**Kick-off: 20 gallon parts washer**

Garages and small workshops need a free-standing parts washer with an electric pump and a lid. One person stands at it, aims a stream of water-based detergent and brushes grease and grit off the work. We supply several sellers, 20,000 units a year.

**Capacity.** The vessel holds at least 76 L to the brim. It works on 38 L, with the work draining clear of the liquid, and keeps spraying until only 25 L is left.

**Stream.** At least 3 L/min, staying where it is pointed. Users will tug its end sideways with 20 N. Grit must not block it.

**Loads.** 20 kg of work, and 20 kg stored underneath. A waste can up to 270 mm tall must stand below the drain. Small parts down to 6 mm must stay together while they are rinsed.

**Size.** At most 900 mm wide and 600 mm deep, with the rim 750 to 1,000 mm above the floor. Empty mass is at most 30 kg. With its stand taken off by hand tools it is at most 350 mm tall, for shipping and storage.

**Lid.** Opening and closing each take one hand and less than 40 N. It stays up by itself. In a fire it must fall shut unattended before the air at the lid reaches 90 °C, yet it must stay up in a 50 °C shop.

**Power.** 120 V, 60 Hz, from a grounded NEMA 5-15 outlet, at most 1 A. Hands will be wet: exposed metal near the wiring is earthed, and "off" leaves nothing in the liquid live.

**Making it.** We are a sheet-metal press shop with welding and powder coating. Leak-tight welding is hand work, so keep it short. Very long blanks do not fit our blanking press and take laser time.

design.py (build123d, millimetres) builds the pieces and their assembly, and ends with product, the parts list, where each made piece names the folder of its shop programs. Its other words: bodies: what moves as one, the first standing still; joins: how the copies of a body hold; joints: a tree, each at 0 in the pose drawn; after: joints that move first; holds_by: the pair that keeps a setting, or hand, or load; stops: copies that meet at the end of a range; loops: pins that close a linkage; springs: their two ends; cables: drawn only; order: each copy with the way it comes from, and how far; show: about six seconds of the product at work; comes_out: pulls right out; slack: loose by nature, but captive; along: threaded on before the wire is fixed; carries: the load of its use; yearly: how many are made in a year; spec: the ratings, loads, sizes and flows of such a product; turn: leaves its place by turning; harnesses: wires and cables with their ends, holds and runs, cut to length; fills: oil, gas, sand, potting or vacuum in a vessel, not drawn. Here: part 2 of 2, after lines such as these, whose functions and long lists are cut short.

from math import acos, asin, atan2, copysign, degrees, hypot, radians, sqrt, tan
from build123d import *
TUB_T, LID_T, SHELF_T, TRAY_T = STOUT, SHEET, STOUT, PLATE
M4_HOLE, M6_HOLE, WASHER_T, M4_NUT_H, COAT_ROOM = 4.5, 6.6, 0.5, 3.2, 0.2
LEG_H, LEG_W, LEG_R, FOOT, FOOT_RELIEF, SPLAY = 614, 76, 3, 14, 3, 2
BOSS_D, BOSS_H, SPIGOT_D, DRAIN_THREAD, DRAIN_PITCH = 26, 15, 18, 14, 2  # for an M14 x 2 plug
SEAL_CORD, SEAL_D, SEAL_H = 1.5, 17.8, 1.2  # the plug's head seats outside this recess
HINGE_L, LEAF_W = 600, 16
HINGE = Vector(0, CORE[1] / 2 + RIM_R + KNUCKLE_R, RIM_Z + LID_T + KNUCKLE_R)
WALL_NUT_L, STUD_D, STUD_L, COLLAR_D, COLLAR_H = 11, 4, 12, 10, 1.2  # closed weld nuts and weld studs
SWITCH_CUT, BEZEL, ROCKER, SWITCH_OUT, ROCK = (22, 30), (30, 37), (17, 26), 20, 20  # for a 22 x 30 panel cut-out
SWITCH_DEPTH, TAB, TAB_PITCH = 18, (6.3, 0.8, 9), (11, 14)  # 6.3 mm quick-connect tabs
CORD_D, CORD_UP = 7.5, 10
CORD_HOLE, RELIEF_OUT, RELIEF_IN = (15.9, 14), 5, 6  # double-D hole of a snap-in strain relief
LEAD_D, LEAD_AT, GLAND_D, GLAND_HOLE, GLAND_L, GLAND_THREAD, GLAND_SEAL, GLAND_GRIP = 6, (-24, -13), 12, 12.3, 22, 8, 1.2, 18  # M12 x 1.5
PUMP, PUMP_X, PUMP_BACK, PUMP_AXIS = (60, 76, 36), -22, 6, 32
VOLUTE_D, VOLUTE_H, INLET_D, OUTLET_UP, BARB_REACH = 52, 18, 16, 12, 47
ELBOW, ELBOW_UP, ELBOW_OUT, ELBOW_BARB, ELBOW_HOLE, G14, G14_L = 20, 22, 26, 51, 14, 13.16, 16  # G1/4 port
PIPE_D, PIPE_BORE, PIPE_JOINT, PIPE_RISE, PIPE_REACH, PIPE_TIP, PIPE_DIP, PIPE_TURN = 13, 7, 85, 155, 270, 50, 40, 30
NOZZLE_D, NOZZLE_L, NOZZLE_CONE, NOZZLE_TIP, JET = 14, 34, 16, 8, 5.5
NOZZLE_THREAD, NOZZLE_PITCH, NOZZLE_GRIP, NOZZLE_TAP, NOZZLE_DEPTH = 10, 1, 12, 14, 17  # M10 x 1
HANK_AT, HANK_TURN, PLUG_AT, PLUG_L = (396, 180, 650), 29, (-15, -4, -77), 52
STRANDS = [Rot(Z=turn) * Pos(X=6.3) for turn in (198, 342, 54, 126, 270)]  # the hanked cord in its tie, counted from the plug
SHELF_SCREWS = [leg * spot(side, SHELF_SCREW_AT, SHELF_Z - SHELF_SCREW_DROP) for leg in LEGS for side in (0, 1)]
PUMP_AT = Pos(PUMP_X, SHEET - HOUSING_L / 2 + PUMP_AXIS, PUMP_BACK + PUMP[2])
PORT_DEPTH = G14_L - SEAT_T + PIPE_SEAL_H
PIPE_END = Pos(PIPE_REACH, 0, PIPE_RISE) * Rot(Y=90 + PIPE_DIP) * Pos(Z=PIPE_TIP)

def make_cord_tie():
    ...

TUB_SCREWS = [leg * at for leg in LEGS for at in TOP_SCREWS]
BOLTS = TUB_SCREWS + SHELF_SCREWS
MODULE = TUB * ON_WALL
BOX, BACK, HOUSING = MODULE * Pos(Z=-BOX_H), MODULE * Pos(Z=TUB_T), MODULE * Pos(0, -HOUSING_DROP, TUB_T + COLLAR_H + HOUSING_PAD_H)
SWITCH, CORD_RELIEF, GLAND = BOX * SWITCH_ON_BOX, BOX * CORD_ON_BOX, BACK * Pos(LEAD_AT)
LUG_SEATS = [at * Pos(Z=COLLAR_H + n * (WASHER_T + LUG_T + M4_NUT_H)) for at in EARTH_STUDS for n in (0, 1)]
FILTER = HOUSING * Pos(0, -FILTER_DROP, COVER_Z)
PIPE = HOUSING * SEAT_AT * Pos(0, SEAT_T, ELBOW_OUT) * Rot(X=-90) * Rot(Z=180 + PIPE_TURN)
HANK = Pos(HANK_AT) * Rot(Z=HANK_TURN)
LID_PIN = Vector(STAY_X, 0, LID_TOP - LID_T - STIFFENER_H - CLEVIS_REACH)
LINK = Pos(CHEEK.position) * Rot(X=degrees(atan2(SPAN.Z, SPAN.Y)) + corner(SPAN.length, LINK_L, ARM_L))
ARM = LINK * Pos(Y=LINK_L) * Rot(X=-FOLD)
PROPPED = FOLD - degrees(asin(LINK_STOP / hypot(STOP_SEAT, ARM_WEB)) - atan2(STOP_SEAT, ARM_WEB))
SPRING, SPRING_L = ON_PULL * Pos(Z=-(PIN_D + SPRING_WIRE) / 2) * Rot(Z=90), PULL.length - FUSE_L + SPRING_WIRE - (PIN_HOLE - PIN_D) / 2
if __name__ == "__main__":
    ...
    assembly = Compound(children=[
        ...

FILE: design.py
        HANK * make_cord_tie(),  # Cord tie-1
    ])


def point(place, *shift):
    return [round(v, 3) for v in (place * Pos(*shift)).position]


def way(place, *direction):
    return [round(v, 5) for v in (place * Pos(direction or (0, 0, 1))).position - place.position]


def copies(name, count):
    return [f"{name}-{n + 1}" for n in range(count)]


def put(names, source, travel=30):
    return {"put": [names] if isinstance(names, str) else names, "from": source, "travel": travel}


def group(name, first, *steps):
    return {"group": name, "steps": [{"put": [first] if isinstance(first, str) else first}, *steps]}


def bolt_up(bolts):
    """Screws, washers and nuts, one side of the stand after another."""
    for side in (Rot(Z=90 * k) * Rot(X=90 - SPLAY) for k in range(4)):
        numbers = [BOLTS.index(bolt) + 1 for bolt in bolts if way(bolt) == way(side)]
        for part, sign in (("screw", 1), ("washer", -1), ("nut", -1)):
            yield put([f"Stand {part}-{n}" for n in numbers], way(side, 0, 0, sign), 130)


def nut_up(numbers, source, travel=15):
    return [put([f"{name}-{n}" for n in numbers], source, travel) for name in ("Star washer", "Small nut")]


def pin_up(pin, n):
    """The split pin is pushed through, then its legs are spread."""
    return [put(pin, LEFT, 35), put(f"Pin washer-{n}", RIGHT, 15), {"put": [f"Split pin-{n}"], "in_place": "opened"}]


def made(names, finish, material="steel DC01", **more):
    return {name: {"folder": name.lower().replace(" ", "_"), "material": material, "finish": finish, **more} for name in names}


def bought(what, finish, material, grams, *threads):
    return {"bought": what, "finish": finish, "material": material, "grams": grams, "threads": list(threads)}


def thread(male, d, pitch, place, length):
    return {"male": male, "d": d, "pitch": pitch, "from": point(place), "to": point(place, 0, 0, length)}


def hinge(name, on, moves, place, axis, **more):
    return {"name": name, "type": "hinge", "on": on, "moves": moves, "at": point(place), "axis": axis, **more}


def loop(out, back, z):
    """One loop of the hank: its two flanks and its crown."""
    return [point(HANK, *out, 0.7 * z), point(HANK, (out[0] + back[0]) / 2, (out[1] + back[1]) / 2, z), point(HANK, *back, 0.7 * z)]


def tab(i, j):
    return {"on": "Switch-1", "by": "spade 6.3", "at": point(SWITCH, i * TAB_PITCH[0] / 2, j * TAB_PITCH[1] / 2, -SWITCH_DEPTH - 1), "out": way(SWITCH, 0, 0, -1)}


def lug(n, *out):
    """The ring lug on that star washer."""
    seat = LUG_SEATS[n - 1]
    return {"on": f"Earth stud-{(n + 1) // 2}", "by": "ring M4", "at": point(seat, 0, 0, WASHER_T), "out": way(MODULE, *out), "row": way(seat), "after": f"Star washer-{n}"}


def in_box(*places):
    return [point(MODULE, *at) for at in places]


YELLOW, ZINC_STEEL = "#f2c318 paint", "zinc steel"
ABOVE, BELOW, LEFT, RIGHT, FRONT, REAR = [0, 0, 1], [0, 0, -1], [-1, 0, 0], [1, 0, 0], [0, -1, 0], [0, 1, 0]
INWARD, OUTWARD, FORWARD = way(MODULE), way(MODULE, 0, 0, -1), way(MODULE, 1, 0, 0)
UPWARD, DOWNWARD = way(MODULE, 0, 1, 0), way(MODULE, 0, -1, 0)
PUMP_UNIT = "submersible pump 120 V 25 W, 20 L/min, with thermal cut-out"
PIPE_UNIT = "stay-put metal hose 13 x 450, G1/4 to M10 x 1"
SWITCH_UNIT = "lit two-pole rocker switch 22 x 30 with splash cap, 125 V 15 A"
PLUG_UNIT = "NEMA 5-15P moulded mains plug 125 V 15 A"
PLUG = ["Plug-1", "Plug blade-1", "Plug blade-2", "Plug earth pin-1"]
SPOUT_LIFT, AMPS, TAIL = 50, 0.5, 100

product = {
    "name": "20 gallon parts washer",
    "yearly": 20000,
    "pieces": {
        **made(["Tub", "Leg bracket", "Leg", "Lower shelf", "Ledge", "End ledge", "Work shelf", "Basket", "Lid", "Lid stiffener", "Lid clevis", "Hinge leaf",
                "Stay bracket", "Left stay bracket", "Pump housing", "Housing cover", "Filter rail", "Filter cover", "Elbow seat", "Switch box"], YELLOW),
        **made(["Stay arm", "Stay link"], ZINC_STEEL), **made(["Hinge wire"], ZINC_STEEL, "mild steel S235"),
        **made(["Drain boss"], YELLOW, "mild steel S235", threads=[thread(False, DRAIN_THREAD, DRAIN_PITCH, Pos(Z=-SEAL_H), SEAL_H - BOSS_H - TUB_T)]),
        **made(["Nozzle"], "chrome", "brass C360", threads=[thread(False, NOZZLE_THREAD, NOZZLE_PITCH, Pos(), -NOZZLE_TAP)]),
        **made(["Outlet hose"], "black rubber", "rubber NBR"), **made(["Filter pad"], "grey foam", "foam"),  # open-pore filter foam, 20 pores an inch
        **made(["Stay spring"], ZINC_STEEL, "spring steel"),
        "Stand screw": {"bought": "ISO7045 M6x12"}, "Stand washer": {"bought": "DIN137 M6", "finish": ZINC_STEEL}, "Stand nut": {"bought": "ISO4032 M6"},
        **{name: {"bought": size, "finish": "stainless steel", "material": "stainless steel 304"} for name, size in {
            "Box screw": "ISO7045 M4x10", "Seat screw": "ISO7045 M4x10", "Pump screw": "ISO7045 M4x10", "Small nut": "ISO4032 M4",
            "Clinch nut": "CLINCH M4", "Pump standoff": "STANDOFF M4x6", "Cover screw": "ISO7045 M4x6"}.items()},
        **{name: bought("collared weld stud M4 x 12, A2", "stainless steel", "stainless steel 304", 1.7, thread(True, STUD_D, 0.7, Pos(Z=COLLAR_H), STUD_L - COLLAR_H))
           for name in ("Earth stud", "Housing stud")},
        "Wall nut": bought("closed-end weld nut M4 with ring projection", YELLOW, "cold-heading steel C10C", 3, thread(False, 4, 0.7, Pos(), WALL_NUT_L - 1.5)),
        "Star washer": bought("serrated lock washer DIN 6798 A 4.3, A2", "stainless steel", "stainless steel 304", 0.2),
        "Drain plug": {"bought": "ISO4017 M14x16"}, "Drain seal": {"bought": "ORING 14x1.5", "material": "rubber NBR"},  # the plug is shorter than that standard lists
        "Pipe seal": {"bought": "ORING 8x2", "material": "rubber NBR"},
        "Stay pin": bought("clevis pin ISO 2341 B 5 x 32", ZINC_STEEL, "steel", 5.6),
        "Knee pin": bought("clevis pin ISO 2341 B 5 x 28", ZINC_STEEL, "steel", 5), "Pin washer": {"bought": "ISO7089 M5"},
        "Split pin": bought("split pin ISO 1234 1.2 x 10", ZINC_STEEL, "steel", 0.1),
        "Fusible link": bought("fusible link 74 C, 36 mm centres", "brass", "brass", 5),
        "Pump": bought(PUMP_UNIT, "black plastic", "PP", 480), "Impeller": bought(PUMP_UNIT, "white plastic", "PP", 30),
        "Hose clamp": bought("spring hose clamp 17 mm", "stainless steel", "stainless steel 304", 3),
        "Elbow": bought("hose elbow, 12 mm barb to G1/4 female", "brass", "brass", 75, thread(False, G14, 1.337, Pos(Y=ELBOW_UP) * Rot(X=90), PORT_DEPTH)),
        "Pipe foot": bought(PIPE_UNIT, "chrome", "stainless steel 304", 55, thread(True, G14, 1.337, Pos(), -G14_L)),
        "Flexible pipe": bought(PIPE_UNIT, "chrome", "stainless steel 304", 125, thread(True, NOZZLE_THREAD, NOZZLE_PITCH, PIPE_END, NOZZLE_GRIP)),
        "Switch": bought(SWITCH_UNIT, "black plastic", "PA6 V0", 12), "Rocker": bought(SWITCH_UNIT, "#d8281c plastic", "PC V0", 3),
        "Switch cap": bought(SWITCH_UNIT, "clear", "silicone", 1),
        "Cord strain relief": bought("snap-in strain relief bushing for 7.5 mm cord", "black plastic", "PA6", 1.5),
        "Lead gland": bought("cable gland M12 x 1.5, IP68, with sealing washer", "black plastic", "PA6", 4, thread(True, GLAND_D, 1.5, Pos(), -GLAND_THREAD)),
        "Gland nut": bought("gland lock nut M12 x 1.5", "black plastic", "PA6", 1, thread(False, GLAND_D, 1.5, Pos(), 5)),
        "Cord tie": bought("twist tie", "black plastic", "PVC", 0.3),
        "Plug": bought(PLUG_UNIT, "black plastic", "PVC", 25),
        "Plug blade": bought(PLUG_UNIT, "brass", "brass", 1.5), "Plug earth pin": bought(PLUG_UNIT, "brass", "brass", 3),
    },
    "bodies": {
        "frame": ["Tub-1"],
        "lid": ["Lid-1", "Lid stiffener-1", "Lid clevis-1", "Hinge leaf-2"],
        "link": ["Stay link-1", "Knee pin-2", "Pin washer-4", "Split pin-4"],
        "arm": ["Stay arm-1", "Stay spring-1", "Fusible link-1", "Stay pin-2", "Knee pin-1", "Pin washer-2", "Pin washer-3", "Split pin-2", "Split pin-3"],
        "rocker": ["Rocker-1"], "impeller": ["Impeller-1"], "filter": ["Filter cover-1", "Filter pad-1"],
        "spout": ["Flexible pipe-1", "Nozzle-1"], "hank": ["Cord tie-1"], "plug": PLUG,
    },
    "joins": [
        ["Drain boss-1", "Tub-1", "weld"],  # a TIG fillet all round, leak tested
        *[[c, "Tub-1", "weld"] for c in [*copies("Housing stud", 3), "Earth stud-1"]], ["Earth stud-2", "Switch box-1", "weld"],  # stud welds, which leave the sheet whole
        *[[c, "Tub-1", "weld"] for c in copies("Wall nut", 2)],  # ring projection welds; the rest are spot welds
        *[[c, "Tub-1", "weld"] for c in [*copies("Leg bracket", 4), *copies("Ledge", 2), "End ledge-1", "Stay bracket-1", "Left stay bracket-1", "Hinge leaf-1"]],
        ["Lid stiffener-1", "Lid-1", "weld"], ["Lid clevis-1", "Lid stiffener-1", "weld"], ["Hinge leaf-2", "Lid-1", "weld"],
        *[[c, "Housing cover-1", "weld"] for c in copies("Filter rail", 3)],
        ["Hinge wire-1", "Hinge leaf-1", "crimp"],  # the end knuckles are pinched onto the wire, and drawn round
        *[["Work shelf-1", c, "rests"] for c in [*copies("Ledge", 2), "End ledge-1"]], ["Basket-1", "Work shelf-1", "rests"],
        *[[c, "Pump housing-1", "press"] for c in [*copies("Clinch nut", 2), *copies("Pump standoff", 2)]],  # clinched before the coat
        *[[c, "Outlet hose-1", "clamp"] for c in copies("Hose clamp", 2)],
        ["Outlet hose-1", "Pump-1", "press"], ["Outlet hose-1", "Elbow-1", "press"], ["Filter pad-1", "Filter cover-1", "press"],
        ["Switch-1", "Switch box-1", "snap"], ["Cord strain relief-1", "Switch box-1", "snap"],
    ],
    "joints": [
        # the knee sets lid and arm through the loop: from shut to propped at 75 degrees
        hinge("lid", "frame", "lid", Pos(HINGE), LEFT),
        hinge("arm", "lid", "arm", Pos(LID_PIN), RIGHT),
        hinge("knee", "arm", "link", ARM, LEFT, range=[0, PROPPED]),
        hinge("switch", "frame", "rocker", SWITCH, way(SWITCH, -1, 0, 0), range=[0, ROCK], holds_by=["Rocker-1", "Switch-1"]),
        hinge("impeller", "frame", "impeller", HOUSING * PUMP_AT, INWARD),
        {"name": "filter", "type": "slide", "on": "frame", "moves": "filter", "at": point(FILTER), "axis": UPWARD, "range": [0, 100],
         "after": {"knee": PROPPED}, "comes_out": True, "holds_by": ["Filter pad-1", "Housing cover-1"]},
        {"name": "spout", "type": "ball", "on": "frame", "moves": "spout", "at": point(PIPE, 0, 0, PIPE_JOINT), "axis": way(PIPE, 0, -1, 0),
         "range": {"tilt": [-20, 60], "lean": [-10, 60], "turn": [0, SPOUT_LIFT]}, "after": {"knee": PROPPED}, "holds_by": ["Flexible pipe-1", "Pipe foot-1"]},
        {"name": "hank", "type": "ball", "on": "frame", "moves": "hank", "at": point(CORD_RELIEF), "axis": ABOVE, "slack": True},
        {"name": "plug", "type": "ball", "on": "hank", "moves": "plug", "at": point(HANK), "axis": ABOVE, "slack": True},
    ],
    "springs": [{"copy": "Stay spring-1", "from": ["link", point(SPRING)], "to": ["arm", point(SPRING, 0, 0, SPRING_L)]}],
    "loops": [{"between": ["link", "frame"], "at": point(LINK), "axis": LEFT}],
    "stops": [{"joint": "knee", "at": PROPPED, "between": ["Stay arm-1", "Stay link-1"]}, {"joint": "knee", "at": 0, "between": ["Lid-1", "Tub-1"]},
              {"joint": "filter", "at": 0, "between": ["Filter cover-1", "Filter rail-2"]}],
    # no fuse of its own: the pump has a thermal cut-out, the outlet its breaker and ground-fault protection
    "harnesses": [
        # the four switch tails reach out through the cut-out, where they are plugged before the switch is snapped in
        {"name": "Mains cord", "after": "Cord strain relief-1",
         "ends": {"plug": {"on": "Plug-1", "drawn": "Plug-1", "by": "mould", "at": point(HANK, PLUG_AT), "out": ABOVE},
                  "jacket": {"by": "strip", "at": point(CORD_RELIEF, 0, 0, -RELIEF_IN - 4), "along": FORWARD},
                  "line": tab(1, 1), "neutral": tab(-1, 1), "earth": lug(3, 1, 0)},
         "holds": {"relief": {"by": "Cord strain relief-1", "at": point(CORD_RELIEF), "along": FORWARD},
                   **{f"tie{n}": {"tie": "Cord tie-1", "at": point(HANK * p), "along": BELOW if n % 2 else ABOVE} for n, p in enumerate(STRANDS)}},
         "runs": [["plug", 78, "tie0", 220, *loop((-18, -5), (24, -5), 98), "tie1", 220, *loop((14, -22), (14, 22), -96),
                   "tie2", 240, *loop((26, 5), (-18, 5), 106), "tie3", 222, *loop((3, 22), (3, -22), -96),
                   "tie4", 209, point(HANK, 4, -12, 90), point(HANK, -8, 0, 160), "relief", 9, "jacket"],
                  {"via": ["jacket", TAIL, *in_box((-14, 2, -25), (-18, -4, -35), (-28, 8, -36), (-16, 21, -34)), "line"], "cover": "sleeve"},
                  {"via": ["jacket", TAIL, *in_box((-14, 4, -15), (-18, 1, -5), (-30, 12, -5), (-16, 21, -7)), "neutral"], "cover": "sleeve"},
                  ["jacket", 110, *in_box((-8, 20, -24), (12, 20, -37), (16, -4, -38), (4, -16, -38)), "earth"]],
         "cables": [{"kind": "3x0.82 SJT cable", "d": CORD_D, "from": "plug", "to": "jacket",
                     "cores": [["L", "1", "1", "black", AMPS], ["N", "2", "2", "white", AMPS], ["PE", "3", "3", "green"]]}],
         "wires": [["L", "jacket.1", "line.1", "AWG18 black", AMPS], ["N", "jacket.2", "neutral.1", "AWG18 white", AMPS],
                   ["PE", "jacket.3", "earth.1", "AWG18 green"]]},
        {"name": "Pump lead", "after": "@housing",
         "ends": {"pump": {"on": "Pump-1", "by": "lead", "at": point(HOUSING * PUMP_AT, 0, PUMP[1] - PUMP_AXIS, -8), "out": UPWARD},
                  "jacket": {"by": "strip", "at": point(GLAND, 0, 0, -GLAND_THREAD - 4), "along": OUTWARD},
                  # these three are crimped on once the lead is through the gland
                  **{name: end | {"fitted_in_place": True} for name, end in (("line", tab(1, -1)), ("neutral", tab(-1, -1)), ("earth", lug(1, 0, 1)))}},
         "holds": {"gland": {"by": "Lead gland-1", "at": point(GLAND, 0, 0, GLAND_GRIP), "along": OUTWARD}},
         "runs": [["pump", 128, "gland", 29, "jacket"],
                  ["jacket", TAIL, *in_box((-14, -21, -25), (6, -22, -30), (-4, -14, -34), (-10, -8, -30)), "line"],
                  ["jacket", TAIL, *in_box((-14, -21, -20), (8, -22, -18), (-2, -15, -16), (-10, -10, -12)), "neutral"],
                  ["jacket", 110, *in_box((-32, -4, -20), (-32, 4, -10), (-20, 16, -3), (2, 14, -3)), "earth"]],
         "cables": [{"kind": "3x0.82 rubber cable", "d": LEAD_D, "from": "pump", "to": "jacket",
                     "cores": [["L1", "1", "1", "black", AMPS], ["N1", "2", "2", "white", AMPS], ["PE", "3", "3", "green"]]}],
         "wires": [["L1", "jacket.1", "line.1", "AWG18 black", AMPS], ["N1", "jacket.2", "neutral.1", "AWG18 white", AMPS],
                   ["PE", "jacket.3", "earth.1", "AWG18 green"]]},
        # long enough for the box to hang aside while the last nut is tightened
        {"name": "Earth link", "after": "Star washer-4", "ends": {"tub": lug(2, 1, 0), "box": lug(4, 0, 1)},
         "runs": [["tub", 150, *in_box((30, -12, -4), (30, 14, -4), (18, 22, -14), (-12, 23, -18), (-32, 20, -31)), "box"]],
         "wires": [["PE", "tub.1", "box.1", "AWG18 green"]]},
    ],
    "order": [
        {"put": ["Tub-1"]},
        put([*copies("Leg bracket", 4), "Drain boss-1"], BELOW), put("Ledge-1", REAR, 100), put("Ledge-2", FRONT, 100),
        put("End ledge-1", RIGHT, 100), put(["Stay bracket-1", "Left stay bracket-1"], FRONT), put("Hinge leaf-1", REAR),
        put([*copies("Housing stud", 3), *copies("Wall nut", 2)], INWARD), put("Earth stud-1", OUTWARD),
        put("Drain seal-1", BELOW), put("Drain plug-1", BELOW), put("Lead gland-1", INWARD), put("Gland nut-1", OUTWARD),
        put(["Leg-1", "Leg-4"], LEFT), put("Lower shelf-1", RIGHT, 100), put(["Leg-2", "Leg-3"], RIGHT), *bolt_up(TUB_SCREWS), *bolt_up(SHELF_SCREWS),
        group("housing", "Pump housing-1",
              put(copies("Pump standoff", 2), OUTWARD), put("Clinch nut-1", REAR), put("Clinch nut-2", DOWNWARD),
              put("Elbow seat-1", FORWARD), put(copies("Seat screw", 4), FORWARD), *nut_up((5, 6, 7, 8), REAR),
              group("pump", ["Pump-1", "Impeller-1"], put("Outlet hose-1", FORWARD), put(copies("Hose clamp", 2), FORWARD, 70)),
              put("@pump", INWARD, 90), put(copies("Pump screw", 2), INWARD, 90), put("Elbow-1", FORWARD, 40), put("Pipe seal-1", UPWARD),
              put(["Pipe foot-1", "Flexible pipe-1"], UPWARD), put("Nozzle-1", way(PIPE * PIPE_END))),  # screwed in straight, then bent
        put("Work shelf-1", ABOVE, 150), put("Basket-1", ABOVE, 130),
        {"put": ["@housing"], "path": [way(MODULE, 0, 0, 30), [0, 0, 270]]}, *nut_up((9, 10, 11), INWARD, 90),
        group("cover", "Housing cover-1", put(copies("Filter rail", 3), INWARD)), {"put": ["@cover"], "path": [way(MODULE, 0, 0, 20), [0, 0, 270]]},
        {"put": ["Cover screw-1"], "path": [[0, -12, 0], [0, 0, 200]]}, put("Cover screw-2", UPWARD),
        group("filter", "Filter cover-1", put("Filter pad-1", OUTWARD)), put("@filter", UPWARD, 230),
        *nut_up([1], OUTWARD),
        # the bushing is shut round the cord, and both are pressed in together
        group("box", "Switch box-1", put("Earth stud-2", INWARD, 50), put([*PLUG, "Cord tie-1", "Cord strain relief-1"], REAR),
              *nut_up([3], INWARD, 50), *nut_up([4], INWARD, 50)),
        *nut_up([2], OUTWARD), put("@box", OUTWARD), put(["Star washer-12", "Star washer-13"], OUTWARD), put(copies("Box screw", 2), OUTWARD),
        put(["Switch-1", "Rocker-1", "Switch cap-1"], FORWARD),
        group("lid", "Lid stiffener-1", put("Lid clevis-1", BELOW), put("Lid-1", ABOVE), put("Hinge leaf-2", ABOVE),
              group("stay", "Stay link-1", *pin_up("Knee pin-2", 4), put("Stay arm-1", FRONT), *pin_up("Knee pin-1", 3)),
              put("@stay", BELOW, 40), put("Fusible link-1", BELOW), *pin_up("Stay pin-2", 2), put("Stay spring-1", BELOW, 40)),
        {"put": ["@lid"], "path": [[0, 0, 12], [0, -8, 12], [0, -34, 0], [0, 0, 150]]}, put("Hinge wire-1", LEFT, HINGE_L + 10),
        *pin_up("Stay pin-1", 1),
    ],
    "show": [{"move": {"knee": PROPPED}, "seconds": 1.6}, {"move": {"spout.turn": SPOUT_LIFT / 2}, "seconds": 0.7},
             {"move": {"switch": ROCK}, "seconds": 0.3}, {"light": True, "seconds": 0.1},
             {"move": {"impeller": 1440}, "seconds": 1.5, "steady": True}, {"move": {"switch": 0}, "seconds": 0.3}, {"light": False, "seconds": 0.1},
             {"move": {"spout.turn": 0}, "seconds": 0.5}, {"move": {"knee": 0}, "seconds": 1.2}],
    "carries": [{"on": ["Work shelf-1"], "newtons": 220}, {"on": ["Lower shelf-1"], "newtons": 220}],
    "fills": [{"in": "Tub-1", "of": "water", "litres": 38}],  # water-based cleaner
    "spec": {"volts": 120, "watts": 25, "size": [797, 533, 885], "mates": [["Drain boss-1", "M14"], ["Elbow-1", "G1/4 port"], ["Plug-1", "NEMA 5-15P"]],
             "flows": [{"of": "water", "bar": 0.18, "bore": JET, "in": point(HOUSING * PUMP_AT, 0, 0, VOLUTE_H + 3),
                        "out": point(PIPE * PIPE_END, 0, 0, NOZZLE_L - 2)}]},
}
